**Background**

Households with hard floors and rugs want their daily cleaning done unattended. We need a slim robot vacuum cleaner that also mops. It works with our existing dock, which charges it, empties it and refills it with water. We make household appliances on our own assembly lines. Like any firm in the trade we have a toolroom, presses, plastics and electronics shops, and suppliers of machined, cast, sprung, rubber and woven parts, motors, cells and sensors. It will sell in the middle of the market, so cost matters, but cleaning matters as much.

**Goals**

- Suction of at least 12 kPa at the sealed fan.
- Travel at 0.25 m/s or more, and cross carpet edges of 4 mm.
- Sweep to within 20 mm of the point of a square corner, and mop to within 5 mm of a wall alongside.
- Raise each wet pad by 10.5 mm with a load of 1 N, and clear carpet pile of 8 mm.
- Hold 200 ml of dirt and 50 ml of water.
- Find its way in the dark, and stop at stairs and on touching furniture.
- The owner clears hair from the main brush, and changes filter and pads, without tools.

**Constraints**

- 300,000 a year.
- At most 390 mm across with everything drawn in (bristles aside), 90 mm high and 4.5 kg.
- 14.4 V supply; 110 W with every drive at its rated load, for at least 35 minutes.
- Dock, seen from the robot: two charging contacts at the rear, 84 mm apart and 36 mm above the floor, giving 20 V and 2.5 A; a water cone at the rear, 112 mm left of centre and 31 mm up; dirt is drawn out downward, 57 mm behind the centre.
- Indoor use, with dust, hair, grit and wet floors.
- Household appliance safety to IEC 60335-2-2.

---

**What the brief asks of the machine**

At an estimated 3.8 kg the robot weighs 37 N. Three cases size it: driving with wet pads dragging, lifting those pads on a rug, and reaching walls and corners that a round body can't touch.

**1. A round body, 353 mm across**

A round robot turns on the spot wherever it fits. A square front of the same width would have corners 250 mm from the centre and sweep a 500 mm circle, against the 390 mm allowed. The price is the corners, which decision 5 takes up.

**2. The lidar looks out through the bumper**

A turret is the usual place, but the lidar needs about 25 mm from the foot of its scanning window to its top. On a lid at 78.5 mm that makes over 103 mm, and the limit is 90. It therefore sits in the nose and scans through a slot between 37 and 57 mm above the floor. It sees roughly the half circle ahead, so the robot must turn to map what is behind. Camera, infrared light and two line lasers sit ahead of it, above its scanning plane, for small obstacles and dark rooms.

The wheels then set the height: 68 mm tyres, housings to 72 mm, deck to 75.5, lid to 78.5 and the bumper's rim at 81.

**3. Wheels on arms that are their own gearboxes**

Each arm holds a 24 mm motor and three spur stages: 40/12 × 56/12 × 46/12 = 59.6:1. At 72 per cent efficiency, 4 mN m gives 0.17 N m, or 5 N at the tyre; the 14 mN m peak gives 0.6 N m, or 17.6 N. Two pads of 4.5 N dragged at a friction of 0.8 take 7 N, against 10 N from both wheels. At 84 rpm the speed is 0.30 m/s.

A spring presses each wheel down with about 8.5 N at working height and lets it drop 32 mm. The tyre slips near 7 N, well before the motor stalls. The pinion is brass, pressed on the shaft; the gears after it are acetal, nylon and acetal, the first two on steel pins and the last on the wheel's axle.

**4. A floating roller and the air path behind it**

The 40 mm roller hangs 1 mm below floor level in a housing that pivots 50 mm ahead of it and rises 6.5 mm over rugs. Two stages (9.5:1) turn it at 1,260 rpm. A folded rubber bellows follows the housing and leads to the bin, and a bought 60 W, 15 kPa blower sits behind that. Bars with 6.7 mm gaps keep fingers from the fan. The flap under the bin, through which the dock empties it, is sucked shut while the fan runs.

**5. Brush and right pad swing out, and give way**

With the bumper in a square corner, a fixed brush hub inside the body lies 97 mm from its point. Bristles reaching 58 mm leave 39 mm unswept. Swinging the hub 45° brings it to 70 mm and leaves 12. A hub fixed out there would catch chair legs at every turn.

The right pad swings 64°, which carries its edge to 176.8 mm from the centreline; the body's bead is at 176.5.

A gearmotor only hauls each arm in. A spring of 3 to 8 N on a 22 mm lever draws it out, so an obstacle can push it home. Hauling needs up to 8 N × 22 mm = 0.18 N m; the gearmotor gives 0.07 × 5 × 0.9 = 0.3.

**6. The mop motor also lifts its pad**

A lifting motor for each pad would add two motors, bridges and leads. Instead, reversing the mop motor locks a sleeve through a wrap spring, and a cross pin climbs two ramps: 10.5 mm in 130°. With 11 N of spring and 1 N of pad the ideal torque is 12 N × 10.5 mm / 2.27 rad = 0.056 N m, and greased friction brings it to an estimated 0.1. Worm and spur stages (38.25:1) give 0.22 N m at 190 rpm. The price is that a pad scrubs in one direction only.

**7. Weight ahead of the axle**

Lifted pads no longer prop up the rear. The battery therefore lies ahead of the roller, and two 3 mm steel plates, 174 g together, lie 116 mm ahead of the centre and move the centre of gravity forward by 5 mm.

**8. Power and wiring**

Eight 18650 cells hold 14.4 V × 5.2 Ah = 75 Wh. The rated 110 W draws 7.6 A, behind a 15 A fuse. One L-shaped board lies over the battery, beside the roller's motor, with side-entry sockets along its edges. Leads to moving modules have a slack loop. Soft 2 × 4 mm tube carries water from tank to pump and on to a nozzle over each pad.

**Making it at 300,000 a year**

- Nearly every rigid piece is injection moulded, with 1.5 to 3 mm main walls and about 1° of draft. Tall edges where mould halves shut on each other lean 3°.
- Chassis and bottom cover enclose the battery, so they are flame-retardant PC-ABS. Visible covers are PC-ABS, inner housings ABS.
- Gear cases, except the PC-ABS brush arm, and wheel housings are glass-filled nylon, to hold their centres. The mops' output gears are acetal, which hardly swells in the wet.
- The bin is clear PC, to show its level. The tank is PP, welded shut.
- The worms, and the pinions of the wheel, brush and roller motors, are turned brass with cut teeth. Wheel axles are cold headed, and steel plates stamped.
- Bellows, blades and buffer are pressed EPDM. Flaps, seals and mop cloths are die cut.
- Bought: motors, blower, bearings, optics, pump, battery, filter and screws.

**Assembly and service**

1. Build, grease and run the wheel, brush, roller and mop modules aside.
2. With the chassis level, fit the small sensors, pump and contacts, then brush arm and roller module from below, and wheels from above.
3. Add bin well, duct, fan, mops and tank, then optics, board and shell.
4. Turn it over once for bumper, caster, plates, battery and bottom cover, then brush, roller and pads. Bin and lid go in last.

The lid lifts off its magnets and the bin comes out by its cover. Two latches free the roller's guard, and the pads pull off magnets. The side brush needs one screw undone. The battery needs that and six more.

**Check against the brief**

- Size: met; 353 mm across the body, 359 measured over a pad's edge, which stands out at the rear, against 390, and 81 mm high against 90.
- Mass: 3.8 kg estimated against 4.5; to be weighed.
- Suction: met by the blower's 15 kPa rating against 12; the loss to the roller is to be tested.
- Speed: met at 14.4 V, 0.30 m/s against 0.25; with dragging pads on a nearly empty battery (12 V) barely 0.25, to be tested; a faster motor winding would mend it.
- 4 mm edges: to be tested. The 22 mm caster roller needs a push of 1.2 times its load, about 12 N at an estimated 10 N with the pads down, and the tyres grip with about 14 N, of which the pads' drag takes 7; so the pads must be lifted first, at the camera's call, as the carpet sensor lies 32 mm behind the caster. Tall door sills will stop it.
- Corner: met on the brush's side, with 12 mm left, of 20 allowed, when the bumper touches both walls. Wall: the right pad reaches the body's line, so the robot must keep the wall on that side and follow it within 5 mm; to be tested.
- Pad lift: met for travel, and for torque when greased; pads clear the floor by 9 mm, only 1 mm above the pile, so sagging wet cloth is to be tested. Dry, the torque could pass the motor's rating, so grease life is to be tested.
- Dirt: met, about 220 ml against 200, beside the filter and under the cover's finger pockets. Water: met, about 55 ml, of which some 3 ml stay below the pump's dip tube, so 52 against 50.
- Navigation: to be tested. Stairs: five downward sensors. With only the four at the front and sides it could back off a step and fall on someone, so the fifth looks down at the rear edge, 164 mm behind the wheels; at 0.30 m/s that leaves 0.5 s to stop. Stopping in both directions is to be tested.
- Touch: the bumper gives 3 mm and signals after 1.5; to be tested.
- Care without tools: met for roller, filter and pads.
- Supply: 14.4 V met. 110 W isn't shown: at rated load the motors' shafts give 33 W and the blower takes 60, leaving 17 for losses and electronics; to be measured, and the blower slowed if it's more. Run time: met with new cells, 75 Wh / 110 W = 41 minutes; aged cells are to be tested, but at 80 per cent of capacity they give 33, so the buyer must say whether the 35 has to last, which takes larger cells.
- Dock: met on position and supply: contact windows 84 mm apart and 36 up, valve 112 left and 31 up, dirt port 57 behind the centre, charger for 20 V and 2.5 A.
- Dust, hair, grit and wet floors: lip seals, felt rings and wheel labyrinths are drawn; their life needs an endurance run.
- Volume: the processes suit it. Safety standard: to be tested. Cost: not costed.

Other weak spots: the arms' springs give as little as 0.07 N m, so a dry pivot may not swing fully out; its drag must be measured and the spring stiffened to suit. The nose staying down with lifted pads and a full tank rests on an estimated 11 mm of balance, to be confirmed on scales; heavier plates would add to it.

design.py (build123d, millimetres) builds the pieces and their assembly, and ends with product, the parts list, where each made piece names the folder of its shop programs. Its other words: bodies: what moves as one, the first standing still; joins: how the copies of a body hold; joints: a tree, each at 0 in the pose drawn; stops: copies that meet at the end of a range; couples: gears, screws, belts and cables; followers: pushed along until they touch; rolls: how it runs on the floor; springs: their two ends; cables: drawn only; order: each copy with the way it comes from, and how far; show: about six seconds of the product at work; stands: false if it is held, hung or bolted down; along: threaded on before the wire is fixed; bends: pressed aside as the other moves; limbs: a latch, tab or flap that bends as part of its piece; yearly: how many are made in a year; spec: the ratings, loads, sizes and flows of such a product; drives: what moves each axis. Part 1 of 5:

FILE: design.py
"""Slim robot vacuum and mop. x is the robot's left, y its rear; heights count from the floor that it works on."""
from functools import cache
from math import acos, asin, atan2, cos, degrees, dist, hypot, pi, radians, sin, tan

from build123d import *


# ---------------------------------------------------------------- general
DROP = 32
WALL, THIN = 2, 1.6
DRAFT, FINE_DRAFT, LEAD_IN = 1, 0.6, 0.3
SHUT_OFF = 3  # the lean of an edge at which the mould's halves shut on each other
CORNER, RIB_ROOT = 0.8, 0.5  # radii inside a corner between two walls, and at the root of a rib
ROUND = CORNER + THIN  # outside such a corner
GATE_RELIEF, GATE_DISH = 0.6, 6.4  # room for what stays of a gate, where it faces another piece: its depth, and its width under a sprue
BACKLASH, SHIFT = 0.14, 0.3  # modules: taken off each tooth; profile shift, plus on pinions and minus on wheels
BOSS, PILOT, CLEAR = 6, 2.3, 3.3  # for thread-forming screws of 2.9
SMALL_BOSS, SMALL_PILOT, SMALL_CLEAR = 4.6, 1.75, 2.5  # for those of 2.2
BIG_GRIP, SMALL_GRIP = 8.5, 6  # depth of their blind holes
WASHER_T = 0.5  # ISO 7089, M2.5 and M3
FOOT_SPIGOT, LUG_Z, LUG_T = (4.6, 1), 27.4, 1.6  # a foot boss stands so in its seat; the lug of a small unit lies so high on its boss
FOOT_FLOAT, FOOT_CLEAR = 0.4, 3.6  # all feet but a module's first may lie so far off their places; their screws' holes, ISO 273 coarse
BEARING_683, BEARING_6800, BEARING_6801 = (3, 7, 3), (10, 19, 5), (12, 21, 5)  # ISO 15: bore, outside, width
SEAT_GRIP, GLUE_GAP = 0.08, 0.08  # a moulded seat is so much under its bearing or bush, which is also shut in at both ends; a glued one is so much over its part

# ---------------------------------------------------------------- bumper
BEAD_R, BEAD_TOP = 176.5, 23
BUMPER_Z, HEIGHT = 17.5, 81
BUMPER_R, BUMPER_LEAN, BUMPER_WALL = 175.6, 2, 2.8
BUMPER_END, BUMPER_TRAVEL, BUMPER_SKEW = -8, 3, 0.5  # it gives way so far in every direction, until its rib meets the chassis
LIP_R, LIP_EDGE, LIP_ROOT = 162.6, 1.3, 3.2
SLOT_X, SLOT_Z = (-103, 160.5), (37, 57)
SLOT_LAND = 0.8  # the slot's left end is blunted to at least this width, since a knife edge wouldn't fill
WINDOW_X, WINDOW_TOP = 67.5, 68
SURROUND_X, SURROUND_TOP, SURROUND_BEVEL = 76, 76, 2.7
FLANK_Y, FLANK_Z = (-52, -14), (38.5, 58)
NOTCH_ANGLE, NOTCH_TOP = 218, 33.5
NOTCH_AT_TOP, NOTCH_AT_FOOT = (-30, 35), (-43, 52)  # along the rim
POST_T, POST_LAP, POST_FOOT = 1.6, 6, (5, 0.6)  # the posts in the slot: width, lap behind each band, and the pad that they stand on
STRIP_Z, STRIP_R, STRIP_ARC = (17.5, 19), (159.5, 172.5), (238, 338)
STRIP_SCREW_R, STRIP_SCREW_ANGLES = 169.5, (241, 270, 299, 318, 336)
STRIP_PEG, PEG = (77, -138.3), 4  # the springs seat two pegs in V-shaped windows, whose 45 degree flanks centre the bumper
WING_TAB = (-157, -25)  # it holds the right wing down, beyond the brush notch
BUMP_SPRING_X, BUMP_SPRING_Z, BUMP_SPRING_Y, BUMP_SPRING_D = 29, 25.6, (-168.5, -150.5), 6.5
BUMP_SENSOR, BARRIER_LUG = (66, -141), 15  # the beam of a light barrier; its screw, behind it
VANE_W, VANE_Z, VANE_GAP = 6.5, (30.5, 32), 1.5  # a vane passes beside the cliff sensor's screw, and cuts the beam after so much travel

# ---------------------------------------------------------------- chassis, shell and covers
FLOOR_Z, FLOOR_TOP = 19.2, 22
CHASSIS_FRONT_R, CHASSIS_REAR_R, REAR_WALL_R, SKIRT_START = 163.4, 171.7, 170, -4
DECK_Z, DECK_TOP, RIM_TOP, SHELL_FRONT_R, SHELL_FRONT_Z = 73, 75.5, 78.2, 165, 70
SKIRT_R, SKIRT_Z, SKIRT_LEAN, SKIRT_WALL = 174.6, 19, 1.7, 2.5
SKIRT_RIB_R, SKIRT_RIB_T = 171.95, 2  # a rib inside each end of the skirt: the radius at its foot, and its thickness
LID_R, LID_T = 162, 3
LID_DISH, LID_DISH_D = (97, -60), 26
LID_NOTCH, LID_NOTCH_Z = (-14, 14, 157, 180), 72.5  # for a fingertip at the rear
SHELL_POSTS, POST_TOP = [(-66, -114), (66, -114), (-154, 22), (154, 22), (-64, 148), (88, 123)], 62
LID_MAGNETS, MAGNET_D, LID_MAGNET_T = [(-152, -4), (152, -4), (-44, 138)], 6, 2
BUTTON_AT, BUTTON_SIZE = (0, -150), (14, 8)
BUTTON_BOARD_Z, TACT_TOP, BUTTON_STROKE = 67.05, 3, 0.5
BUTTON_Z, BUTTON_PLAY = 71.3, 0.4  # it rests on its switch, so far below its stop
VENT_X, VENT_Z, VENT_PITCH, VENT_ROWS = [(56, 75), (78, 97)], 42, 4.5, 6
COVER_Z, COVER_T, COVER_FLAT_R, COVER_R, COVER_TOP = 8, 2, 146, 164, 16.8
COVER_SCREWS, COVER_SEAT = [(-30, -110), (30, -110), (104, -87), (-80, -66), (-149.5, -7), (149.5, -7)], (11.6, 13.2)
BRUSH_RELIEF, BRUSH_RELIEF_R, BRUSH_RELIEF_Z = (-132, -102), (60, 42), 13.2
BATTERY, BATTERY_AT, BATTERY_Z = (135, 38, 38), (0, -79.3), 10.1  # eight 18650 cells
BATTERY_WELL, BATTERY_ROOF = (-68.4, 78, -99.2, -59.4), (48.5, 50.5)
SPRUE_POST = (0, -45)
WEIGHT_X, WEIGHT_Y, WEIGHT_T, WEIGHT_HOLE = 74, (-133, -102), 3, BOSS + 0.5  # two steel plates keep the nose down when the mops are lifted
HOOD, HOOD_Z, HOOD_NOTCH = (-85, 29, -32, 25.5), (55, 57), (-43, 7)  # the notch leaves the bellows open from above

# ---------------------------------------------------------------- optics and sensors
BAY_Z, BAY_R, BAY_TOP, BAY_Y, BAY_WALL = (35, 36.8), 167.3, 69.7, -126, 2.2
BAY_LINE = [(-112, -125), (-98, -136.5), (-84, -135), (-70, BAY_Y), (-30.5, BAY_Y), (-30.5, -107), (30.5, -107), (30.5, BAY_Y), (72, BAY_Y), (146, -78), (162.5, -40)]
BAY_SCREWS = [(-38, -118.5), (38, -118.5), (114, -90)]
GRILLE_X, GRILLE_Z, GRILLE_SLOT = (36, 51, 84, 99), (42.5, 46.5, 50.5, 54.5), (10.4, 1.8)
BAY_CABLE_SLOTS = [(-40, 61.5), (-4, 61.5), (12, 65)]  # open at the top, so that the leads are laid in with their plugs on
ANTENNA_X, ANTENNA_Z, ANTENNA = 124, 62, (30, 9, 0.3)
LIDAR_AT, LIDAR_D, LIDAR_BASE_D, LIDAR_SCAN, LIDAR_TOP = (0, -131), 45, 58, (38.8, 48), 64
LIDAR_SCREWS = [(-23.5, -113), (23.5, -113)]
OPTICS_Z, OPTICS_FACETS = (48, 67), [(22, -167), (43, -160.5), (44, -156), (54, -156), (55, -157), (66, -150.5)]
OPTICS_SCREW_X, CAMERA_SCREW_X, CAMERA_Y = 60, 27, -157.5
LENS_X, LENS_Z, LENS_D = 12, 56.5, 8
LASER_X, LASER_SIZE = 49, (8, 14)
SPEAKER_X, SPEAKER_D, SPEAKER_Z = 94, 20, 48.5
CLIFF_SENSORS, CLIFF_SIZE, CLIFF_LUG = [(47, -143, 18), (-47, -143, 162), (149, -27, 90), (-149, -27, 90), (24.5, 163.9, 171.5)], (18, 8), 12.5  # the last looks down at the rear edge
CARPET_SENSOR, CARPET_D = (89, -98, 100), 14
WALL_SENSOR_SCREW = (-155, -8)
DOCK_EYE, DOCK_EYE_LUG = (0, 166), (-11, -1)
CONTACT_ANGLES, CONTACT_R, CONTACT_Z = (76, 104), 164.5, 30
CONTACT_W, CONTACT_HEIGHT, CONTACT_FOOT, CONTACT_T = 10, 11, 4, 0.5
SWITCH_HOLES, SWITCH_T, SWITCH_HINGE, LEVER_FLAT = 6.5, 5.8, (-4.5, 5), 5.3  # subminiature microswitch: its lever trips 6.8 +- 1.5 from its holes
BOARD_Z, BOARD_T = 58, 1.6
BOARD_X, BOARD_Y = (-78, 22, 60), (-96, -49, 4)  # an L round the roller's motor
BOARD_OUTLINE = [(BOARD_X[i], BOARD_Y[j]) for i, j in ((0, 0), (2, 0), (2, 1), (1, 1), (1, 2), (0, 2))]
BOARD_SCREWS, BOARD_RESTS = [(-62, -84), (38, -83), (44, -61), (-62, -38), (10, -38)], [(-72, -2), (-28, -2), (16, -2)]
POWER_SWITCH, POWER_BODY, POWER_KNOB, POWER_THROW = (-4, -41), (8.6, 4.4, 4.7), (2, 2, 6), 2  # a slide switch on the board
FINGER_WELL, FINGER_WELL_Z = (22, 13), (65, 66.8)  # it is reached from under the lid
VISION_AT, VISION_SIZE, SPREADER_SCREWS, SPREADER_Z = (0, -72), (26, 26, 3), [(22, -72), (-22, -72)], 63.4
SPREADER_LENGTH, SPREADER_T, SPREADER_FINS, FIN_T, FIN_HEIGHT = 64, 2.5, (5, 10, 15), 1.6, 6

# ---------------------------------------------------------------- drive wheels
TRACK, TYRE_D, TYRE_W, TREAD_DEPTH, TREAD_BLOCKS, RIM_D = 230, 68, 22.4, 1.8, 18, 59
DIMPLE, DIMPLE_GRID, DIMPLE_PITCH = (1.2, 0.35), (3, 5), 1.9  # on each block
ARM_X, ARM_END_R = 127.4, 21.2  # the motor's face; the arm's round end
ARM_PIVOT, ARM_LENGTH, PIVOT_PIN = (-63, 26), 64, 4
ARM_WORKING = degrees(asin((TYRE_D / 2 - ARM_PIVOT[1]) / ARM_LENGTH))
ARM_HANGING = degrees(asin((TYRE_D / 2 - DROP - ARM_PIVOT[1]) / ARM_LENGTH))
CASE_DEPTH, CASE_COVER, ARM_SPAN = 9.3, 1.5, (-23.7, 12.5)
FINE, MEDIUM, COARSE = 0.5, 0.6, 0.8  # gear modules
PINION_Z, FIRST_Z, SECOND_Z, FINAL_Z = 12, 40, 56, 46  # teeth, 59.6:1
COLLAR_D, FIRST_COLLAR, SECOND_COLLAR = 4.4, 1, 0.4  # the gears' backs run against collars so high, which keep their gates clear
PINION_WIDTH, ROLLER_PINION_WIDTH = 3.5, 4
GEAR_PIN, GEAR_PIN_Z, AXLE_D, AXLE_HEX, AXLE_Z = 2, 0.4, 6, 5, (-19.5, -14.5, 1.9, 5.9)
AXLE_NOSE = AXLE_Z[1] + 0.2  # the wheel bears here before the final gear can touch the second
BUSH = (6, 8, 5)  # ISO 2795 sintered bush
WHEEL_MOTOR_AT, SECOND_GEAR_ANGLE = (18, 12), 178
HORN_R, HORN_ANGLE, SPRING_ANCHOR, SPRING_PIN, SPRING_X, WHEEL_SPRING_D = 36, 88, (28, 63), 4, 133.5, 6.4
HORN_TOP = CASE_DEPTH + 0.1
GUARD_R, GUARD_ARC = (35.5, 37.1), (-21, 30)
WHEEL_WELL, WHEEL_WELL_TOP = (100.3, 143.3, -73.3, 41.3), 72
MOTOR_BAY, MOTOR_BAY_TOP = (88.2, 110, -61.2, -27.5), 55.4
WHEEL_WELL_SCREWS = [(146, -48), (146, 34), (97.8, -68.6), (97.6, 33)]
DROP_POST, DROP_POST_R, DROP_SWITCH_Z = (4, 23), 32, 61.4  # a post on the horn presses the lever flat when the wheel hangs: the switch trips in the last 7 mm of the drop
MOTOR_370, MOTOR_385 = (24.4, 30.8, 2, 17), (27.7, 37.8, 2.3, 16)  # can, length, shaft, screw pitch
MOTOR_280, MOTOR_FLATS, MOTOR_NOSE = (24.2, 30.5, 2, 17), 18.3, 6.4
SHAFT_GRIP = 0.03  # pinions and worms are bored so much under their motors' shafts

# ---------------------------------------------------------------- caster
CASTER_AT, CASTER_TRAIL, CASTER_D, CASTER_W, CASTER_CROWN, CASTER_FLOAT = (0, -137), 7, 22, 20, 3.3, 4
FORK_D, FORK_Z = 40, (5.3, 13, 23.3, 26, 27)
FORK_FLANGE, CASTER_WELL, CASTER_ROOF = (43.2, COVER_TOP + CASTER_FLOAT), 44.6, (29, 31)  # lifted, the fork hangs by its flange on the bottom cover
STEM_D, STEM_COLLAR, STEM_Z = 5, 10, (22.7, 28, 36.5)
CASTER_BUSH, CASTER_AXLE, CASTER_AXLE_LENGTH = (STEM_D, 8, 8, 11), 3, 28  # ISO 2795 flanged bush: bore, outside, length, flange
AXLE_SNAP, SNAP_SLIT, SNAP_ROOT = 0.4, 1.2, 17.5  # a finger in each cheek holds the axle: its barb, the slits that free it, and their top

# ---------------------------------------------------------------- side brush and swing drives
BRUSH_PIVOT, BRUSH_HEADING, BRUSH_SWING = (-99, -108), 152.5, 45
BRUSH_ARM_Z, BRUSH_ARM_R, BRUSH_BOSS_Z = (17, 18.6, 32), (14.8, 12.6), 14
BRUSH_STUB = (6, 3.4)  # under the pivot, it turns in the bottom cover
BRUSH_ARM_SCREWS = [(6.5, -14.6), (32.5, -13.4), (-15, 0)]
HEAD_TRACK = (6, 0.6)  # the first one's head swings in a track in the bottom cover, so wide and deep
BRUSH_WELL, BRUSH_ROOF = [(-180, -76.4), (-100, -76.4), (-79, -98), (-79, -120), (-98, -152), (-180, -152)], (33, 35)
BRUSH_HUB_D, BRUSH_HUB_Z, BRUSH_HEADINGS = 17, (8.6, 13.7), (195, 320)
BRUSH_CORE, BRUSH_SOCKET = 10.5, 3  # the hub's rigid hexagon core, and the depth of its socket
SLEEVE_BEND, SLEEVE_ANGLE, SLEEVE_D, TUFT_D, TUFT_LENGTH = 32, 46, 4.2, 2.4, 44
SWING_TUBE, SWING_BORE = (25, 28.1), 28.6
SECTOR_Z, SECTOR_TEETH, SECTOR_T, LEVER_T = 60, 15, 3.5, 2.5
LEVER_ANGLE, LEVER_R, LEVER_BOSS, FINGER_W, FINGER_R = 212, 22, 6, 5, 25  # angles count from the pinion
TUBE_RING, TUBE_TOP = (27.1, 30.1, 0.5), 8.2  # a spiral retaining ring for a 28 mm shaft: bore, outside, thickness
HOOK_PIN, HOOK_NECK, YIELD_SPRING_Z = (3, 10), (2, 1.4), 9.1  # DIN 1469 pin; its neck, so far from its end
ANCHOR_DISTANCE, ANCHOR_HEADINGS, SWING_STOP = 69, (92, 172), 4  # from the pin of the stowed brush and mop levers
BRUSH_PINION_ANGLE, BRUSH_SECTOR_Z, BRUSH_PLATE_Z, BRUSH_PLATE_SCREWS = 140, 35.6, 40.7, 11
N20_SCREWS, N20_LENGTH, N20_SHAFT = 9, 30.5, 9  # N20 gearmotor with its encoder

# ---------------------------------------------------------------- roller, all of it
ROLLER_AT, ROLLER_D, ROLLER_X, CORE_D, ROLLER_HEX = (-3, 19), 40, (-83, 69.6), 25, 6  # it hangs 1 mm below the floor
VEE, VEE_X = 4, (-82, 68.6)
TUNNEL_R, TUNNEL_X, TUNNEL_Z = 21.3, (-98.8, 75.5), 10.5
FLOAT_PIVOT, FLOAT_ARM_X, FLOAT = (-53, 13.6), 62, 7.5  # degrees, 6.5 mm at the roller
SADDLE_T = 3.4  # at the root of the saddles that carry it
THROAT, THROAT_Y = (-27, 27, 30, 43), 20.6
TONGUE, COLLAR = (1.5, 1, 2.6), 4  # the bellows is pressed into a groove round the throat: so far out, wide and deep
COMB_X, COMB_R, COMB_T = range(-74, 64, 12), 18.4, 1.4  # its teeth dip 1.5 mm in between the tufts, and pass through notches in the blades
CATCHES, CATCH_TOP = [(-74, -1), (-30, -1), (10, -1), (48, -1), (-52, 1), (48, 1)], 18.5  # four teeth in front, two latches behind
ROLLER_TEETH, ROLLER_MOTOR_ANGLE = (15, 60, 16, 38), 135  # 9.5:1
ROLLER_CASE_SCREWS, ROLLER_CASE_DEPTH = [(15, 22.5), (-28.5, -4.5), (-29, 43.5)], 11.4
CAP_SIZE, CAP_X, CAP_GUIDE_X = 16.6, (-92, -84.6), -88
ROLLER_OPENING = [(-99.6, 25.5), (-99.6, -27), (-87, -27), (-87, -32), (31, -32), (31, -47), (87.8, -47), (87.8, -28), (89.2, -22), (89.2, 25.5)]

WELL_Y, WELL_HALF, WELL_TOP, WELL_WALL = (31, 94), (66, 46), 72.9, 1.8
WELL_SCREWS = [(-35, 41), (35, 41), (0, 77)]
BIN_Z, SEAL_GAP, SEAL_T = (24, 72.5), 1.7, 2.5  # 255 ml, of which the filter takes 22
BIN_GASKET, BIN_COVER_Z = 1.5, 73.5  # the sponge strip between them is squeezed by a third
BIN_GATE, WELL_GATE = (28, 57), (-28, 57)  # each lies over a dish in the floor below
INLET, OUTLET, EMPTYING = (-26, 26, 32, 51), (-25, 25, 32, 60), (-15, 15, 50, 64)
OUTLET_SLOTS, OUTLET_BAR = 6, 2  # a grille keeps fingers from the fan
INLET_FLAP, INLET_FLAP_T, INLET_FLAP_ROOT = (-29, 29, 29.5, 60), 0.5, 5
FILTER_SENSOR, FILTER_SENSOR_SIZE = (34.5, 50), (6, 10, 3)
FILTER, FILTER_MAGNET, FLAP_T = (62, 8, 44), (2, 5, 8), 2
LATCH_W, LATCH_Z, LATCH_T, LATCH_BARB = (14, 8), (64.6, 66.4, 71.5), 1, 0.65  # the bin cover's loops: outside and window
FAN_AT, FAN_D, FAN_Z, FAN_NECK, FAN_INLET = (0, 137), 61, (42, 71), 36, 24
DUCT_Z, GASKET_T = FLOOR_TOP + 1, 1.5
DUCT_TOP, DUCT_SCREWS = 36, [(-32, 112), (32, 112), (-22, 152), (22, 152)]
TANK_OUTLINE, TANK_TOP, TANK_SCREWS = [(122, 46), (163, 46), (151, 77), (129, 105), (105, 105), (105, 96), (122, 78)], 62, [(142, 57), (124, 92)]
TANK_PORTS, DRIP_PORTS, PORT_D = [(135, 62, 195), (128, 90, 110)], [(-86, 137), (99, 112)], 5
PUMP_AT, VALVE_AT, TANK_VENT, BARB_D = (79, 38), (112, 114), (148, 54), 3
PUMP_LUGS, VALVE_LUG = [(-9.5, -9.5), (11.5, 8)], (9, -2)

# ---------------------------------------------------------------- mops, all of it
PAD_AT, PAD_D, PAD_T, DISC_D = (60.5, 106), 120, 4, 112
PAD_Z, MOP_LIFT = -1.5, 10.5  # the pads hang below the floor, which takes the spring's force off the ramps, and rise to 9 above it
MOP_PIVOT, MOP_SWING, LEFT_MOP_HEADING = (-84, 58), 64, 316
MOP_CASE_Z, MOP_FEET_Z, TOWER_Z = (28.5, 43, 57.3), 22.3, (45, 47, 68)
MOP_EARS = [(-6, -18.4), (-6, 18.4), (46, -17.6), (46, 17.6)]
WORM_D, WORM_STARTS, WORM_X, MOP_TEETH, MOP_MOTOR_X = 6, 2, (11, 22.5), (36, 16, 34), 26  # 38.25:1
MOP_VENTS, MOP_VENT = (28.5, 36.5, 41, 45.5), (2.4, 16)  # slots under the motor, the first two also above it
MOP_HUB_D, SPINDLE_HEX, SPINDLE_Z, CROSS_PIN_Z, RAMP_TURN = 12, 7, (6.7, 52.6), 50.4, 130
SPIGOT, SPIGOT_TIP, SPRING_SEAT_Z = (3, 2.8), 1.2, (52.8, 53.8, 56.6)  # the spindle turns on its small tip in the spring's seat, which stands still
LIFT_SLEEVE_TOP, MOP_CAP_Z = 63, (63.25, 71.2, 72.6)
CLUTCH_D, CLUTCH_Z, CLUTCH_WIRE, CLUTCH_TURNS = 16.4, 58.3, 0.6, 15  # a wrap spring on the hubs of sleeve and cap
MOP_PINION_ANGLE, MOP_SECTOR_Z, BRIDGE_Z, BRIDGE_POSTS = 192, 60.6, 57.5, [(-70, 37), (-129, 51)]

# ---------------------------------------------------------------- sketches and features
def polar(r, angle, about=(0, 0)):
    return about[0] + r * cos(radians(angle)), about[1] + r * sin(radians(angle))


def heading(a, b):
    return degrees(atan2(b[1] - a[1], b[0] - a[0]))


def meet(a, ra, b, rb, side=1):
    """The point ra from a and rb from b, on the left (1) or right (-1) of the line from a to b."""
    d = dist(a, b)
    return polar(ra, heading(a, b) + side * degrees(acos((ra ** 2 + d ** 2 - rb ** 2) / (2 * ra * d))), a)


def both(x, *rest):
    """A place and its mirror image across x = 0."""
    return [(x, *rest), (-x, *rest)]


def disc(d, at=(0, 0)):
    with BuildSketch() as sketch:
        with Locations(tuple(at)):
            Circle(d / 2)
    return sketch.face()


def hexagon(across_flats):
    with BuildSketch() as sketch:
        RegularPolygon(across_flats / 2, 6, major_radius=False)
    return sketch.face()


def rect(x0, x1, y0, y1, r=0):
    with BuildSketch() as sketch:
        with Locations(((x0 + x1) / 2, (y0 + y1) / 2)):
            RectangleRounded(abs(x1 - x0), abs(y1 - y0), r) if r else Rectangle(abs(x1 - x0), abs(y1 - y0))
    return sketch.face()


def poly(*corners, r=0):
    """A polygon of (x, y) or (x, y, corner radius); r rounds the corners that have none."""
    with BuildSketch() as sketch:
        Polygon(*[c[:2] for c in corners], align=None)
        for c in corners:
            if radius := c[2] if len(c) > 2 else r:
                fillet(sketch.vertices().sort_by_distance((c[0], c[1], 0))[0], radius)
    return sketch.face()


def belt(*wheels):
    """The outline of a band laid anticlockwise round circles (x, y, r); a negative r bends it inward."""
    pairs = list(zip(wheels, wheels[1:] + wheels[:1]))
    normals = [heading(a, b) - degrees(acos((a[2] - b[2]) / dist(a[:2], b[:2]))) for a, b in pairs]
    with BuildSketch() as sketch:
        with BuildLine():
            for (a, b), n, m in zip(pairs, normals, normals[1:] + normals[:1]):
                Line(polar(a[2], n, a), polar(b[2], n, b))
                wrap = (m - n) % 360 - (360 if b[2] < 0 else 0)
                ThreePointArc(*[polar(b[2], n + wrap * k / 2, b) for k in range(3)])
        make_face()
    return sketch.face()


def slot(a, b, width):
    return belt((*a, width / 2), (*b, width / 2))


def arc_band(r0, r1, a0, a1, about=(0, 0), round_ends=False):
    """The part of a ring between two radii and two angles."""
    with BuildSketch() as sketch:
        with BuildLine():
            for r in (r0, r1):
                ThreePointArc(*[polar(r, a, about) for a in (a0, (a0 + a1) / 2, a1)])
            for a, way in ((a0, -90), (a1, 90)):
                ends = polar(r0, a, about), polar(r1, a, about)
                ThreePointArc(ends[0], polar((r1 - r0) / 2, a + way, polar((r0 + r1) / 2, a, about)), ends[1]) if round_ends else Line(*ends)
        make_face()
    return sketch.face()


def merged(*outlines, less=(), within=None, r=0):
    """Outlines added up, less others, kept within another, with their sharp corners rounded."""
    with BuildSketch() as sketch:
        add(list(outlines))
        if less:
            add(list(less), mode=Mode.SUBTRACT)
        if within:
            add(within, mode=Mode.INTERSECT)
        if r:
            turn = lambda v: [e.tangent_at(0 if (e @ 0 - Vector(v)).length < 1e-4 else 1) for e in sketch.edges() if min((e @ t - Vector(v)).length for t in (0, 1)) < 1e-4]
            fillet([v for v in sketch.vertices() if len(t := turn(v)) == 2 and abs(t[0].dot(t[1])) < 0.999], r)
    return sketch.face()


def inset(outline, by):
    with BuildSketch() as sketch:
        add(outline)
        offset(amount=-by, kind=Kind.INTERSECTION)
    return sketch.face()


def teeth(module, count, shift=0.0, only=None):
    """Involute teeth of 20 degrees, the first along +x; only: a sector of so many teeth about +x."""
    pitch = module * count / 2
    base, root, tip = pitch * cos(radians(20)), pitch - module * (1.25 - shift), pitch + module * (1 + shift)
    involute = lambda r: degrees(tan(a := acos(base / r)) - a)
    half = lambda r: degrees((module * (pi / 2 + 2 * shift * tan(radians(20))) - BACKLASH * module) / (2 * pitch)) + involute(pitch) - involute(max(r, base))
    flank = (start := max(root, base), (start + tip) / 2, tip)
    step = 360 / count
    middles = [k * step for k in range(count)] if only is None else [(k - (only - 1) / 2) * step for k in range(only)]
    with BuildSketch() as sketch:
        edges = []
        for a in middles:
            for side in (-1, 1):
                edges.append(Edge.make_three_point_arc(*[polar(r, a + side * half(r)) for r in flank]))
                if root < base:
                    edges.append(Edge.make_line(polar(root, a + side * half(root)), polar(base, a + side * half(base))))
            edges.append(Edge.make_line(polar(tip, a - half(tip)), polar(tip, a + half(tip))))
            if only is None or a != middles[-1]:
                edges.append(Edge.make_line(polar(root, a + half(root)), polar(root, a + step - half(root))))
        if only:
            edges += [Edge.make_line((0, 0), polar(root, side * (middles[-1] + half(root)))) for side in (-1, 1)]
        make_face(edges)
    return sketch.face()


def prism(outline, z0, z1, taper=DRAFT, on=Plane.XY, end=0, root=0):
    """The outline at z0, drawn to z1 and narrowing by the taper on the way. end rounds its far edge; root is its fillet to the face that it stands on."""
    way = (0, 0, 1 if z1 > z0 else -1)
    with BuildPart() as block:
        extrude(outline, amount=abs(z1 - z0), dir=way)
        if taper:
            draft([face for face in block.faces() if abs(face.normal_at().Z) < 0.5], Plane((0, 0, 0), z_dir=way), taper)
        if end:
            fillet(block.faces().sort_by(Axis((0, 0, 0), way))[-1].edges(), end)
        if root:
            extrude(rect(-200, 200, -200, 200), amount=-1, dir=way)
            fillet(block.faces().sort_by(Axis((0, 0, 0), way)).filter_by(Plane.XY)[1].inner_wires()[0].edges(), root)
            split(bisect_by=Plane((0, 0, 0), z_dir=way))
    return on.location * Pos(0, 0, z0) * block.part


def pad(outlines, z0, z1, taper=DRAFT, on=Plane.XY, mode=Mode.ADD, **radii):
    add([prism(o, z0, z1, taper, on, **radii) for o in (outlines if isinstance(outlines, list) else [outlines])], mode=mode)


def pocket(outlines, z0, z1, taper=DRAFT, on=Plane.XY, **radii):
    pad(outlines, z0, z1, taper, on, Mode.SUBTRACT, **radii)


def posts(places, d, z0, z1, taper=DRAFT, on=Plane.XY, **radii):
    pad([disc(d, at) for at in places], z0, z1, taper, on, **radii)


def holes(places, d, z0, z1, taper=0, on=Plane.XY, **radii):
    pocket([disc(d, at) for at in places], z0, z1, taper, on, **radii)


def spun(*profile, at=(0, 0), on=Plane.XY):
    """A profile of (radius, z) or (radius, z, corner radius), revolved about z."""
    with BuildPart() as block:
        revolve(Plane.XZ * poly(*profile), Axis.Z)
    return on.location * Pos(*at) * block.part


def turn(*profile, at=(0, 0), on=Plane.XY, mode=Mode.ADD):
    add(spun(*profile, at=at, on=on), mode=mode)


def seats(places, d, mouth, floor):
    """Straight seats for what is pressed or glued in, with a lead-in at the mouth."""
    lead = LEAD_IN if floor > mouth else -LEAD_IN
    add([spun((0, mouth), (d / 2 + LEAD_IN, mouth), (d / 2, mouth + lead), (d / 2, floor), (0, floor), at=at) for at in places], mode=Mode.SUBTRACT)


FRONT = Plane.XZ  # sketch (x, z), depth toward the front
REAR = Plane((0, 0, 0), x_dir=(-1, 0, 0), z_dir=(0, 1, 0))  # sketch (-x, z), depth toward the rear
SIDE = Plane.YZ  # sketch (y, z), depth along x
ACROSS = Plane((0, 0, 0), x_dir=(0, -1, 0), z_dir=(-1, 0, 0))  # sketch (-y, z), depth along -x


def slope(height, angle=DRAFT):
    return height * tan(radians(angle))


def shifted(point, by):
    return point[0] + by[0], point[1] + by[1]


def at_place(place, outline):
    """An outline moved to (x, y, heading)."""
    return Pos(*place[:2]) * Rot(0, 0, place[2]) * outline


def foot_bosses(places, z=FLOOR_TOP):
    """Bosses that take a screw from below; a spigot on each finds its seat in the chassis."""
    d, length = FOOT_SPIGOT
    posts(places, BOSS + 0.4, z, z + BIG_GRIP + THIN)
    posts(places, d, z, z - length + 0.05, 3)
    holes(places, PILOT, z - length, z + BIG_GRIP, FINE_DRAFT)


def foot_seats(places, top):
    """The chassis's seats for a module's feet: a round one places it, a slot that points there sets its angle, and the others are wide."""
    (first, second, *others), (d, depth) = places, FOOT_SPIGOT
    holes([first], CLEAR, FLOOR_Z, top)
    holes([second, *others], FOOT_CLEAR, FLOOR_Z, top)
    ends = [polar(way * FOOT_FLOAT, heading(first, second), second) for way in (-1, 1)]
    pocket([disc(d + 0.1, first), slot(*ends, d + 0.1), *[disc(d + 2 * FOOT_FLOAT, at) for at in others]], top, top - depth, 3)


def gate_dish(at, top):
    """Room for the sprue's stump of the piece that stands on this face."""
    holes([at], GATE_DISH + 2 * GATE_RELIEF, top, top - GATE_RELIEF, 45)


def top_bosses(places, z0, z1, small=False):
    """Bosses that take a screw from above, cored down to their foot."""
    posts(places, (SMALL_BOSS if small else BOSS) + 0.3, z0, z1, FINE_DRAFT)
    holes(places, SMALL_PILOT if small else PILOT, z1, z0, FINE_DRAFT)


def mirrored(part, plane):
    with BuildPart() as other:
        add(part)
        mirror(about=plane, mode=Mode.REPLACE)
    return other.part


# ---------------------------------------------------------------- places that follow from the sizes
def centres(module, *counts):
    return module * sum(counts) / 2


def in_mesh(at, angle, count, other_at, other_count):
    """The angle at which a gear's teeth fall into those of one that stands at the given angle."""
    line = heading(at, other_at)
    return line + 180 - (0.5 - (line - angle) * count / 360) * 360 / other_count


FINE_STAGE = centres(FINE, PINION_Z, FIRST_Z)
AXLE_AT = (ARM_LENGTH, 0)
SECOND_AT = polar(centres(COARSE, PINION_Z, FINAL_Z), SECOND_GEAR_ANGLE, AXLE_AT)
FIRST_AT = meet(WHEEL_MOTOR_AT, FINE_STAGE, SECOND_AT, centres(FINE, PINION_Z, SECOND_Z), -1)
WHEEL_MOTOR_TURN = heading(WHEEL_MOTOR_AT, FIRST_AT)
WHEEL_MOTOR_SCREWS = [polar(MOTOR_370[3] / 2, WHEEL_MOTOR_TURN + a, WHEEL_MOTOR_AT) for a in (90, -90)]
CASE_SCREWS = [(9.5, -3), (35, 20.5), *[polar(ARM_END_R + 1, a, AXLE_AT) for a in (40, -25)]]
HORN_AT = polar(HORN_R, HORN_ANGLE)
HORN_HANGING = polar(HORN_R, HORN_ANGLE + ARM_HANGING, ARM_PIVOT)
DROP_SWITCH = (round(polar(DROP_POST_R, HORN_ANGLE + ARM_HANGING, ARM_PIVOT)[0] + DROP_POST[0] / 2 + LEVER_FLAT - 0.15, 2), DROP_SWITCH_Z)
WHEEL_SPRING_TILT = heading(HORN_HANGING, SPRING_ANCHOR)
WHEEL_SPRING_LENGTH = round(dist(HORN_HANGING, SPRING_ANCHOR) - SMALL_BOSS / 2 - SPRING_PIN / 2, 1)
BRUSH_REACH = 3 * FINE_STAGE
BRUSH_AT = polar(BRUSH_REACH, BRUSH_HEADING, BRUSH_PIVOT)
SWING_STAGE = centres(COARSE, PINION_Z, SECTOR_Z)
SECTOR_MIDDLE = -MOP_SWING / 2
YIELD_SPRING_LENGTH = ANCHOR_DISTANCE - HOOK_PIN[0]
FINGER_ANGLE = LEVER_ANGLE + degrees(asin((LEVER_BOSS + FINGER_W) / 2 / LEVER_R))
SWINGS = [(BRUSH_PIVOT, BRUSH_PINION_ANGLE, BRUSH_SWING), (MOP_PIVOT, MOP_PINION_ANGLE, MOP_SWING)]
LEVER_PINS = [polar(LEVER_R, angle + LEVER_ANGLE, pivot) for pivot, angle, _ in SWINGS]
ANCHORS = [polar(ANCHOR_DISTANCE, way, pin) for way, pin in zip(ANCHOR_HEADINGS, LEVER_PINS)]
HOOK_PIN_Z = YIELD_SPRING_Z + HOOK_NECK[1] - HOOK_PIN[1]
BRUSH_PINION_AT = polar(SWING_STAGE, BRUSH_PINION_ANGLE, BRUSH_PIVOT)
BRUSH_PLATE_POSTS = [polar(BRUSH_PLATE_SCREWS, BRUSH_PINION_ANGLE + a, BRUSH_PINION_AT) for a in (90, -90)]
ROLLER_GEAR_AT = polar(centres(MEDIUM, *ROLLER_TEETH[2:]), ROLLER_MOTOR_ANGLE)
ROLLER_MOTOR_AT = polar(centres(MEDIUM, *ROLLER_TEETH[:2]), ROLLER_MOTOR_ANGLE, ROLLER_GEAR_AT)
ROLLER_MOTOR_SCREWS = [polar(MOTOR_385[3] / 2, ROLLER_MOTOR_ANGLE + a, ROLLER_MOTOR_AT) for a in (90, -90)]
RIGHT_PAD_AT = (-PAD_AT[0], PAD_AT[1])
MOP_REACH, RIGHT_MOP_HEADING = dist(RIGHT_PAD_AT, MOP_PIVOT), heading(RIGHT_PAD_AT, MOP_PIVOT)
WORM_ANGLE = degrees(asin(WORM_STARTS * FINE / WORM_D))
WORM_MODULE = FINE / cos(radians(WORM_ANGLE))  # along the worm, and round its wheel
WORM_STAGE = (WORM_D + WORM_MODULE * MOP_TEETH[0]) / 2
WORM_GEAR_AT = ((centres(COARSE, *MOP_TEETH[1:]) ** 2 - WORM_STAGE ** 2) ** 0.5, -WORM_STAGE)
MOP_PINION_AT = polar(SWING_STAGE, MOP_PINION_ANGLE, MOP_PIVOT)
LEFT_MOP_FEET = [polar(hypot(*ear), LEFT_MOP_HEADING + heading((0, 0), ear), PAD_AT) for ear in MOP_EARS]
TOWER_SCREWS = [(0, -12.4), (0, 12.4)]
STRIP_SCREWS, STRIP_PEGS = [polar(STRIP_SCREW_R, a) for a in STRIP_SCREW_ANGLES], both(*STRIP_PEG)
CONTACT_SCREWS = [polar(CONTACT_R, a) for a in CONTACT_ANGLES]
BARRIERS = both(*BUMP_SENSOR)
UNIT_PEGS = [DOCK_EYE, VALVE_AT, *[shifted(at, (0, 7)) for at in BARRIERS]]
UNIT_LUGS = [*[polar(CLIFF_LUG, place[2], place) for place in (*CLIFF_SENSORS, CARPET_SENSOR)], *[shifted(at, (0, BARRIER_LUG)) for at in BARRIERS],
             shifted(DOCK_EYE, DOCK_EYE_LUG), shifted(VALVE_AT, VALVE_LUG), *[shifted(PUMP_AT, lug) for lug in PUMP_LUGS]]
WHEEL_WELL_FEET = [place for screw in WHEEL_WELL_SCREWS for place in both(*screw)]


# ---------------------------------------------------------------- bumper
def skin(z, depth=0.0):
    """The bumper's radius at a height, so far under its face."""
    return BUMPER_R - slope(z - BUMPER_Z, BUMPER_LEAN) - depth


def skin_layer(outer, inner, z0=BUMPER_Z, z1=HEIGHT):
    return spun((skin(z0, inner), z0), (skin(z0, outer), z0), (skin(z1, outer), z1), (skin(z1, inner), z1))


def skin_y(x, z, depth=0.0):
    return -(skin(z, depth) ** 2 - x ** 2) ** 0.5


def surround_outline(grow=0.0, foot=SLOT_Z[1]):
    x, top = SURROUND_X + grow, SURROUND_TOP + grow
    return poly((-x, foot), (x, foot), (x, top, 5 + grow), (-x, top, 5 + grow))


def brush_notch():
    on = Plane((0, 0, 0), x_dir=(*polar(1, NOTCH_ANGLE + 90), 0), z_dir=(*polar(1, NOTCH_ANGLE), 0))
    a, b = NOTCH_AT_FOOT
    return prism(poly((a - 8, BUMPER_Z - 1), (b + 8, BUMPER_Z - 1), (b + 8, BUMPER_Z), (b, BUMPER_Z, 6), (NOTCH_AT_TOP[1], NOTCH_TOP, 2.5),
                      (NOTCH_AT_TOP[0], NOTCH_TOP, 2.5), (a, BUMPER_Z, 5), (a - 8, BUMPER_Z)), 152, 184, 0, on)


def flank_window():
    return prism(rect(FLANK_Y[0] - 0.5, FLANK_Y[1] + 0.5, FLANK_Z[0] - 0.5, FLANK_Z[1] + 0.5, 2.5), -200, -160, DRAFT, SIDE)


def post_angles():
    return [270 + side * degrees(asin(SURROUND_X / skin(SLOT_Z[1]))) for side in (1, -1)]


def make_bumper():
    inside, lip, stop = skin(BUMPER_Z, BUMPER_WALL), HEIGHT - LIP_ROOT, CHASSIS_FRONT_R + BUMPER_TRAVEL
    rib = [(skin(FLOOR_TOP, BUMPER_WALL), FLOOR_TOP), (stop, FLOOR_TOP - 0.8), (stop, FLOOR_Z + 0.5), (skin(FLOOR_Z, BUMPER_WALL), FLOOR_Z)]
    with BuildPart() as part:
        turn((inside, BUMPER_Z), (BEAD_R, BUMPER_Z, 1), (BEAD_R, BEAD_TOP - 0.8, 1), (skin(BEAD_TOP + 0.6), BEAD_TOP + 0.6), (skin(HEIGHT), HEIGHT, 1.2),
             (LIP_R, HEIGHT), (LIP_R, HEIGHT - LIP_EDGE), (skin(lip, BUMPER_WALL), lip, 1), *rib)
        split(bisect_by=Plane.XZ.offset(-BUMPER_END), keep=Keep.TOP)
        # the bead runs up the side of the brush notch
        add(prism(poly((-103, 20), (-96, 20), (-108.5, 34, 2), (-116, 34)), 115, 160, DRAFT, FRONT) & skin_layer(-1, 1, 19, 35))
        # screw bosses, spring seats, the vanes on their webs, and the right wing's tab
        add([prism(rect(x - 2.5, x + 2.5, STRIP_Z[1] - 0.15, STRIP_Z[1] + 8.4, 0.8), -y + 18, -y - 4, FINE_DRAFT, FRONT) & skin_layer(1, skin(FLOOR_Z) - stop - 0.5) for x, y in STRIP_SCREWS])
        inner = [prism(disc(BUMP_SPRING_D + 1, at), 175, -BUMP_SPRING_Y[0], DRAFT, FRONT) for at in both(BUMP_SPRING_X, BUMP_SPRING_Z)]
        inner += [prism(disc(4.4, at), 175, -BUMP_SPRING_Y[0] - 4, DRAFT, FRONT) for at in both(BUMP_SPRING_X, BUMP_SPRING_Z)]
        inner += [prism(rect(x - VANE_W / 2, x + VANE_W / 2, VANE_Z[0] - 0.2, VANE_Z[1] + 0.2), 165, -y + VANE_GAP, FINE_DRAFT, FRONT) for x, y in both(*BUMP_SENSOR)]
        inner += [prism(rect(x - 1, x + 1, FLOOR_TOP + 0.3, VANE_Z[1] - 0.5), 165, -y + 6.5, FINE_DRAFT, FRONT) for x, y in both(*BUMP_SENSOR)]
        tab = lambda x: poly((-180, -72), (x, -72), (x - 0.5, WING_TAB[1]), (-180, WING_TAB[1]))
        inner += [prism(poly((-72, BUMPER_Z), (WING_TAB[1], BUMPER_Z), (WING_TAB[1], STRIP_Z[1] - 0.45), (-72, STRIP_Z[1])), -180, WING_TAB[0] + 1, 0, SIDE) & prism(tab(WING_TAB[0]), 0, 30, 0)]
        add([feature & skin_layer(1.5, 30) for feature in inner])
        add(prism(tab(WING_TAB[0] - 1), BUMPER_Z + 0.5, FLOOR_Z + 1, 0) & skin_layer(1.5, skin(FLOOR_Z) - stop - 0.3))  # the tab is one with the rib
        holes(STRIP_SCREWS, SMALL_PILOT, STRIP_Z[1] - 0.3, STRIP_Z[1] + 6.8, FINE_DRAFT)
        add([brush_notch(), flank_window()], mode=Mode.SUBTRACT)
        (width, height), low = POST_FOOT, SLOT_Z[0] - 0.2
        feet = [poly((x - width / 2, low - 1), (x + width / 2, low - 1), (x + width / 2, low), (x + POST_T, low + height), (x - POST_T, low + height), (x - width / 2, low)) for x, _ in both(SURROUND_X, 0)]
        pocket(merged(rect(SLOT_X[0] - 0.4, SLOT_X[1] + 1, low, SLOT_Z[1] + 0.2, 2), less=feet), 177, 50, FINE_DRAFT, FRONT)
        pocket(rect(SLOT_X[1] - 5, BEAD_R, low, SLOT_Z[1] + 0.2), 177, -skin_y(SLOT_X[1] + SLOT_LAND, SLOT_Z[1]), FINE_DRAFT, FRONT)
        pocket(surround_outline(0.3, SLOT_Z[1] - 3), 177, 145, FINE_DRAFT, FRONT)
    return part.part


def make_sensor_surround():
    back, edge = BUMPER_WALL + 1.7, SURROUND_X - 1
    side = [(edge + 4, skin_y(edge + 4, WINDOW_TOP, -1.4)), (WINDOW_X - 8, skin_y(WINDOW_X - 8, WINDOW_TOP, 2 * SURROUND_BEVEL))]
    bevel = spun((skin(SURROUND_TOP - 1), SURROUND_TOP - 1), (skin(WINDOW_TOP, SURROUND_BEVEL), WINDOW_TOP - 0.5), (skin(50, SURROUND_BEVEL + 0.5), 50), (185, 50), (185, SURROUND_TOP + 4))
    bevel &= prism(poly(*side, (-side[1][0], side[1][1]), (-side[0][0], side[0][1]), (-side[0][0], -190), (side[0][0], -190)), 40, 90, 0)
    with BuildPart() as part:
        add(prism(surround_outline(), 150, 180, FINE_DRAFT, FRONT) & skin_layer(0, back))
        add(prism(rect(-SURROUND_X - 3, SURROUND_X + 3, SLOT_Z[1], SURROUND_TOP + 1.5, 1), 150, 180, FINE_DRAFT, FRONT) & skin_layer(BUMPER_WALL, back))  # welding flange
        add(bevel, mode=Mode.SUBTRACT)
        x, low = WINDOW_X + 0.2, SLOT_Z[1] + 0.4
        pocket(poly((-x - 3, 40), (x + 3, 40), (x + 3, low - 0.5), (x, low, 2), (x, WINDOW_TOP + 0.1, 3), (-x, WINDOW_TOP + 0.1, 3), (-x, low, 2), (-x - 3, low - 0.5)), 177, 145, FINE_DRAFT, FRONT)
    return part.part


def make_slot_post():
    """It is welded behind the lower band and behind the surround, and ties the two together."""
    low, high, flange = SLOT_Z[0] + POST_FOOT[1] + 0.1, SLOT_Z[1] - 0.1, BUMPER_WALL + 1.7
    foot, head = SLOT_Z[0] - POST_LAP, SLOT_Z[1] + POST_LAP
    profile = [(foot, BUMPER_WALL), (low, BUMPER_WALL), (low, 0.8), (high, 0.8), (high, flange), (head, flange), (head, flange + 1.9), (high - 3, flange + 1.9), (low, flange), (foot, flange)]
    with BuildPart() as part:
        pad(poly(*[(skin(z, depth) - BUMPER_R, z - SLOT_Z[0]) for z, depth in profile]), -POST_T / 2, POST_T / 2, 0)
    return part.part


def make_retaining_strip():
    low, high = STRIP_Z
    with BuildPart() as part:
        pad(merged(arc_band(*STRIP_R, *STRIP_ARC), *[disc(9, at) for at in STRIP_PEGS], less=[disc(FORK_FLANGE[0] + 2 * BUMPER_TRAVEL + 0.4, CASTER_AT)], r=0.5), low, high)
        posts(STRIP_PEGS, PEG, high, FLOOR_TOP - 0.2, 0)
        add([countersink(at, low, 1, high - low) for at in STRIP_SCREWS], mode=Mode.SUBTRACT)
    return part.part


def countersink(at, z, way, depth):
    """For a countersunk screw of 2.2 whose head lies flush at z."""
    return spun((0, z), (2.2, z), (SMALL_CLEAR / 2, z + way * 0.95), (SMALL_CLEAR / 2, z + way * depth), (0, z + way * depth), at=at)


# ---------------------------------------------------------------- shell, lid and bottom cover
def skirt(z, depth=0.0):
    return SKIRT_R - slope(z - SKIRT_Z, SKIRT_LEAN) - depth


def rear_half():
    return prism(rect(-200, 200, SKIRT_START - 0.6, 200), SKIRT_Z, HEIGHT, FINE_DRAFT)


def skirt_openings():
    """Exhaust slats, windows for the contacts and the dock receiver, and the refill port."""
    faces = [rect(-x1, -x0, z, z + 2.2, 1) for x0, x1 in VENT_X for z in (VENT_Z + k * VENT_PITCH for k in range(VENT_ROWS))]
    faces += [rect(-x - 4.5, -x + 4.5, CONTACT_Z + 2.5, CONTACT_Z + 9.5, 1) for x, _ in (polar(skirt(CONTACT_Z), a) for a in CONTACT_ANGLES)]
    faces += [rect(-6, 6, FLOOR_TOP + 5, FLOOR_TOP + 11, 2), disc(10, (-VALVE_AT[0], FLOOR_TOP + 9))]
    reach = lambda face: (skirt(50) ** 2 - face.center().X ** 2) ** 0.5
    return [prism(face, reach(face) + 14, reach(face) - 12, FINE_DRAFT, REAR) for face in faces]


def button_outline(grow=0.0):
    x, y = BUTTON_AT
    half = (BUTTON_SIZE[0] - BUTTON_SIZE[1]) / 2
    return slot((x - half, y), (x + half, y), BUTTON_SIZE[1] + 2 * grow)

def finger_well(grow=0.0):
    x, y = FINGER_WELL[0] / 2 + grow, FINGER_WELL[1] / 2 + grow
    return at_place((*POWER_SWITCH, 0), rect(-x, x, -y, y, 4 + grow))


def behind_rim():
    """Where the shell is hollow up to its rear rim."""
    return prism(rect(-200, 200, SKIRT_START - 1.3 - slope(DECK_TOP, SHUT_OFF), 200), 0, HEIGHT, SHUT_OFF)


def within_ribs(top):
    """The cone on which the inner edges of the skirt's two ribs lie."""
    return prism(disc(2 * SKIRT_RIB_R), SKIRT_Z, top, SHUT_OFF)


def make_upper_shell():
    under = RIM_TOP - SKIRT_WALL
    with BuildPart() as part:
        turn((0, SHELL_FRONT_Z), (SHELL_FRONT_R, SHELL_FRONT_Z), (SHELL_FRONT_R - 0.2, RIM_TOP, 1), (0, RIM_TOP))
        add(spun((0, SKIRT_Z), (SKIRT_R, SKIRT_Z), (skirt(RIM_TOP), RIM_TOP, 2), (0, RIM_TOP)) & rear_half())
        turn((0, 0), (SHELL_FRONT_R - 0.6, 0), (SHELL_FRONT_R - WALL - 0.2, DECK_Z), (0, DECK_Z), mode=Mode.SUBTRACT)
        add(spun((0, 0), (skirt(0, SKIRT_WALL), 0), (skirt(under, SKIRT_WALL), under, 0.8), (LID_R + 2.6, under, 0.8), (LID_R + 2.4, DECK_Z), (0, DECK_Z))
            & behind_rim(), mode=Mode.SUBTRACT)
        ribs = prism(disc(2 * skirt(SKIRT_Z, SKIRT_WALL / 2)), SKIRT_Z, under + 0.2, SKIRT_LEAN) - within_ribs(HEIGHT)
        add((ribs & rear_half()) - prism(rect(-200, 200, SKIRT_START - 0.6 + SKIRT_RIB_T, 200), SKIRT_Z, HEIGHT, FINE_DRAFT))
        holes([(0, 0)], 2 * LID_R + 1, RIM_TOP, DECK_TOP, DRAFT)
        # bosses, magnet cups and the bin's opening
        posts(SHELL_POSTS, BOSS + 0.6, DECK_Z, POST_TOP)
        holes(SHELL_POSTS, PILOT, POST_TOP, DECK_Z + 0.5, FINE_DRAFT)
        posts(LID_MAGNETS, MAGNET_D + 7, DECK_Z, DECK_Z - LID_MAGNET_T - 1.4)
        holes(LID_MAGNETS, MAGNET_D + 3.6, DECK_TOP, DECK_Z, DRAFT)
        seats(LID_MAGNETS, MAGNET_D + GLUE_GAP, DECK_Z, DECK_Z - LID_MAGNET_T)
        add(prism(inset(rect(*LID_NOTCH, 4), -WALL), under + 0.2, LID_NOTCH_Z - WALL) & prism(disc(2 * skirt(under, SKIRT_WALL / 2)), 60, under + 0.2, 0) - prism(disc(2 * LID_R + 1), DECK_TOP, RIM_TOP, 0))
        pocket(rect(*LID_NOTCH, 4), RIM_TOP, LID_NOTCH_Z)
        pocket([well_outline(WELL_WALL - 0.2), button_outline(0.3)], DECK_TOP, DECK_Z, 0)
        pocket(button_outline(0.9), DECK_Z, DECK_Z + 0.6, 45)
        pad(finger_well(1.8), DECK_Z, FINGER_WELL_Z[0])
        pocket(finger_well(), DECK_TOP, FINGER_WELL_Z[1])
        pocket(at_place((*POWER_SWITCH, 0), rect(-POWER_THROW / 2 - 2, POWER_THROW / 2 + 2, -2, 2, 0.6)), *FINGER_WELL_Z, 0)
        add(skirt_openings(), mode=Mode.SUBTRACT)
    return part.part


def make_lid():
    top = DECK_TOP + LID_T
    with BuildPart() as part:
        turn((0, DECK_TOP), (LID_R, DECK_TOP), (LID_R, top, 1), (0, top))
        turn((0, top - 0.7), (LID_DISH_D / 2 - 3, top - 0.7), (LID_DISH_D / 2, top), (0, top), at=LID_DISH, mode=Mode.SUBTRACT)
        pocket(button_outline(0.3), top, DECK_TOP, 0)
        posts(LID_MAGNETS, MAGNET_D + 3, DECK_TOP, DECK_Z + 0.1)
        seats(LID_MAGNETS, MAGNET_D + GLUE_GAP, DECK_Z + 0.1, DECK_Z + 0.1 + LID_MAGNET_T)
    return part.part


def make_button():
    with BuildPart() as part:
        pad(button_outline(1.5), BUTTON_Z, DECK_Z - BUTTON_PLAY)
        pad(button_outline(), DECK_Z - BUTTON_PLAY, HEIGHT - 0.7)
        fillet(part.edges().group_by(Axis.Z)[-1], 0.6)
        pocket(button_outline(-1.4), BUTTON_Z, HEIGHT - 2.1)
        pad(at_place((*BUTTON_AT, 0), rect(-0.75, 0.75, -3.1, 3.1)), HEIGHT - 2.1, BUTTON_BOARD_Z + TACT_TOP + BUTTON_STROKE, FINE_DRAFT)  # presses the switch
    return part.part


def cover_dish(up=0.0):
    """The bottom cover's underside, or a face so far above it, as a solid that reaches past its rim."""
    lean = (COVER_R - COVER_FLAT_R) / (COVER_TOP - 0.6 - COVER_Z)
    dish = spun((0, COVER_Z + up), (COVER_FLAT_R - up / 4, COVER_Z + up, 6), (COVER_FLAT_R - up / 4 + lean * 14, COVER_Z + up + 14), (0, COVER_Z + up + 14))
    (wide, narrow), z = BRUSH_RELIEF_R, BRUSH_RELIEF_Z
    return dish - spun((0, 2 * COVER_Z - z + up), (2 * wide - narrow, 2 * COVER_Z - z + up), (narrow, z + up), (0, z + up), at=BRUSH_RELIEF)


def cover_openings():
    well, front = WHEEL_WELL[1] - 1.8, ARM_PIVOT[0] + 1
    bay = poly((-well, 60), (-well, front), (-101, front), (-101, -34), (101, -34), (101, front), (well, front), (well, 60), r=3)
    windows = [at_place(place, rect(-13, 13, -5.5, 4.8, 2) if place[1] < -100 else rect(-9.6, 9.6, -4.6, 4.6, 1.5)) for place in CLIFF_SENSORS[:-1]]  # the rear one lies behind the cover
    return [bay, rect(-200, 200, 32, 200), slot(BRUSH_AT, polar(BRUSH_REACH, BRUSH_HEADING + BRUSH_SWING, BRUSH_PIVOT), 38),
            disc(FORK_D + 1.4, CASTER_AT), disc(CARPET_D + 1, CARPET_SENSOR[:2]), *windows]


def head_track():
    """The arc that the head of the brush arm's first screw sweeps."""
    screw, half = BRUSH_ARM_SCREWS[0], HEAD_TRACK[0] / 2
    r, stowed = hypot(*screw), BRUSH_HEADING + heading((0, 0), screw)
    return arc_band(r - half, r + half, stowed, stowed + BRUSH_SWING, BRUSH_PIVOT, round_ends=True)


def make_bottom_cover():
    seat, seat_top = COVER_SEAT
    with BuildPart() as part:
        add(cover_dish())
        add(cover_dish(COVER_T), mode=Mode.SUBTRACT)
        add([prism(disc(9.6, at), 5, seat_top, 3) & cover_dish(COVER_T / 2) for at in COVER_SCREWS])
        add(prism(disc(FORK_FLANGE[0] + 2.2, CASTER_AT), 5, COVER_TOP) & cover_dish(COVER_T / 2))  # the ring that the caster hangs on
        fillet(part.edges(Select.NEW), RIB_ROOT)
        add(prism(disc(BRUSH_STUB[0] + 4.4, BRUSH_PIVOT), 5, BRUSH_ARM_Z[0] - 0.2) & cover_dish(COVER_T / 2))  # the brush arm's lower bearing
        pad(disc(2 * COVER_R + 0.4), 0, COVER_TOP, DRAFT, mode=Mode.INTERSECT)
        seats([BRUSH_PIVOT], BRUSH_STUB[0] + 0.2, COVER_TOP, BRUSH_RELIEF_Z - 1)
        holes(COVER_SCREWS, 6.4, 5, seat, DRAFT)
        holes(COVER_SCREWS, CLEAR, seat, seat_top)
        pocket(cover_openings(), 20, 5)
        gate_dish(SPRUE_POST, COVER_Z + COVER_T)
        pocket(head_track(), BRUSH_RELIEF_Z + COVER_T, BRUSH_RELIEF_Z + COVER_T - HEAD_TRACK[1], 30)
        # rests for the roller housing
        pad([rect(x - 3, x + 3, -39, -36) for x, _ in both(FLOAT_ARM_X, 0)], COVER_Z + COVER_T, TUNNEL_Z)
    return part.part


def chassis_outline(by=0.0):
    return merged(disc(2 * (CHASSIS_FRONT_R - by)), merged(disc(2 * (CHASSIS_REAR_R - by)), within=rect(-200, 200, SKIRT_START + by, 200)))


def wheel_room(side):
    room = merged(inset(rect(*WHEEL_WELL, 5), 1.8), inset(rect(*MOTOR_BAY, 4), 1.8))
    return room if side > 0 else room.mirror(Plane.YZ)


def mop_track():
    start = RIGHT_MOP_HEADING + 180
    return arc_band(MOP_REACH - 7.5, MOP_REACH + 7.5, start, start + MOP_SWING, MOP_PIVOT, round_ends=True)


def hood_limits():
    """The hood's open ends and the edges of its notch lean."""
    x0, x1, y0, y1 = HOOD
    return prism(merged(rect(x0, x1, y0 - 8, y1 + 8), less=[rect(HOOD_NOTCH[0], x1 + 1, HOOD_NOTCH[1], y1 + 9)]), FLOOR_TOP, HOOD_Z[1], SHUT_OFF)


def hood_room():
    x0, x1, y0, y1 = HOOD
    return prism(rect(x0 - 5, x1 + 5, y0, y1), FLOOR_TOP, HOOD_Z[0], FINE_DRAFT, end=CORNER)


def rim_limits():
    """The outside of the front rim, on which the side brush's well opens."""
    return prism(disc(2 * (CHASSIS_FRONT_R + slope(FLOOR_TOP - FLOOR_Z, SHUT_OFF))), FLOOR_Z, BAY_Z[0] + 1, SHUT_OFF)


def stirrup_rooms():
    """Each of the roller's pivot pins lies under a saddle and in a stirrup, which is moulded through the floor."""
    (y, z), half = FLOAT_PIVOT, SADDLE_T / 2 + slope(FLOOR_TOP - FLOOR_Z, SHUT_OFF)
    return [prism(rect(x - 3, x + 3, y - 1.7, y + 1.7), FLOOR_TOP, z - 1.55, FINE_DRAFT) & prism(rect(x - half, x + half, y - 3, y + 3), FLOOR_TOP, z - 2, SHUT_OFF) for x, _ in both(FLOAT_ARM_X + 4, 0)]


def peg_window(at):
    """A V with its tip ahead: the peg may ride back, or up either flank."""
    (x, y), play, r = at, BUMPER_TRAVEL + 0.5, PEG / 2
    return belt((x, y, r + 0.01), (x + play, y + play, r + 0.01), (x - play, y + play, r + 0.01))


def tall_posts(places, top):
    """Hollow pillars that take a screw from above."""
    posts(places, 8.4, FLOOR_TOP, top, FINE_DRAFT)
    holes(places, 5, FLOOR_Z, top - BIG_GRIP - THIN, FINE_DRAFT)
    holes(places, PILOT, top, top - BIG_GRIP, FINE_DRAFT)
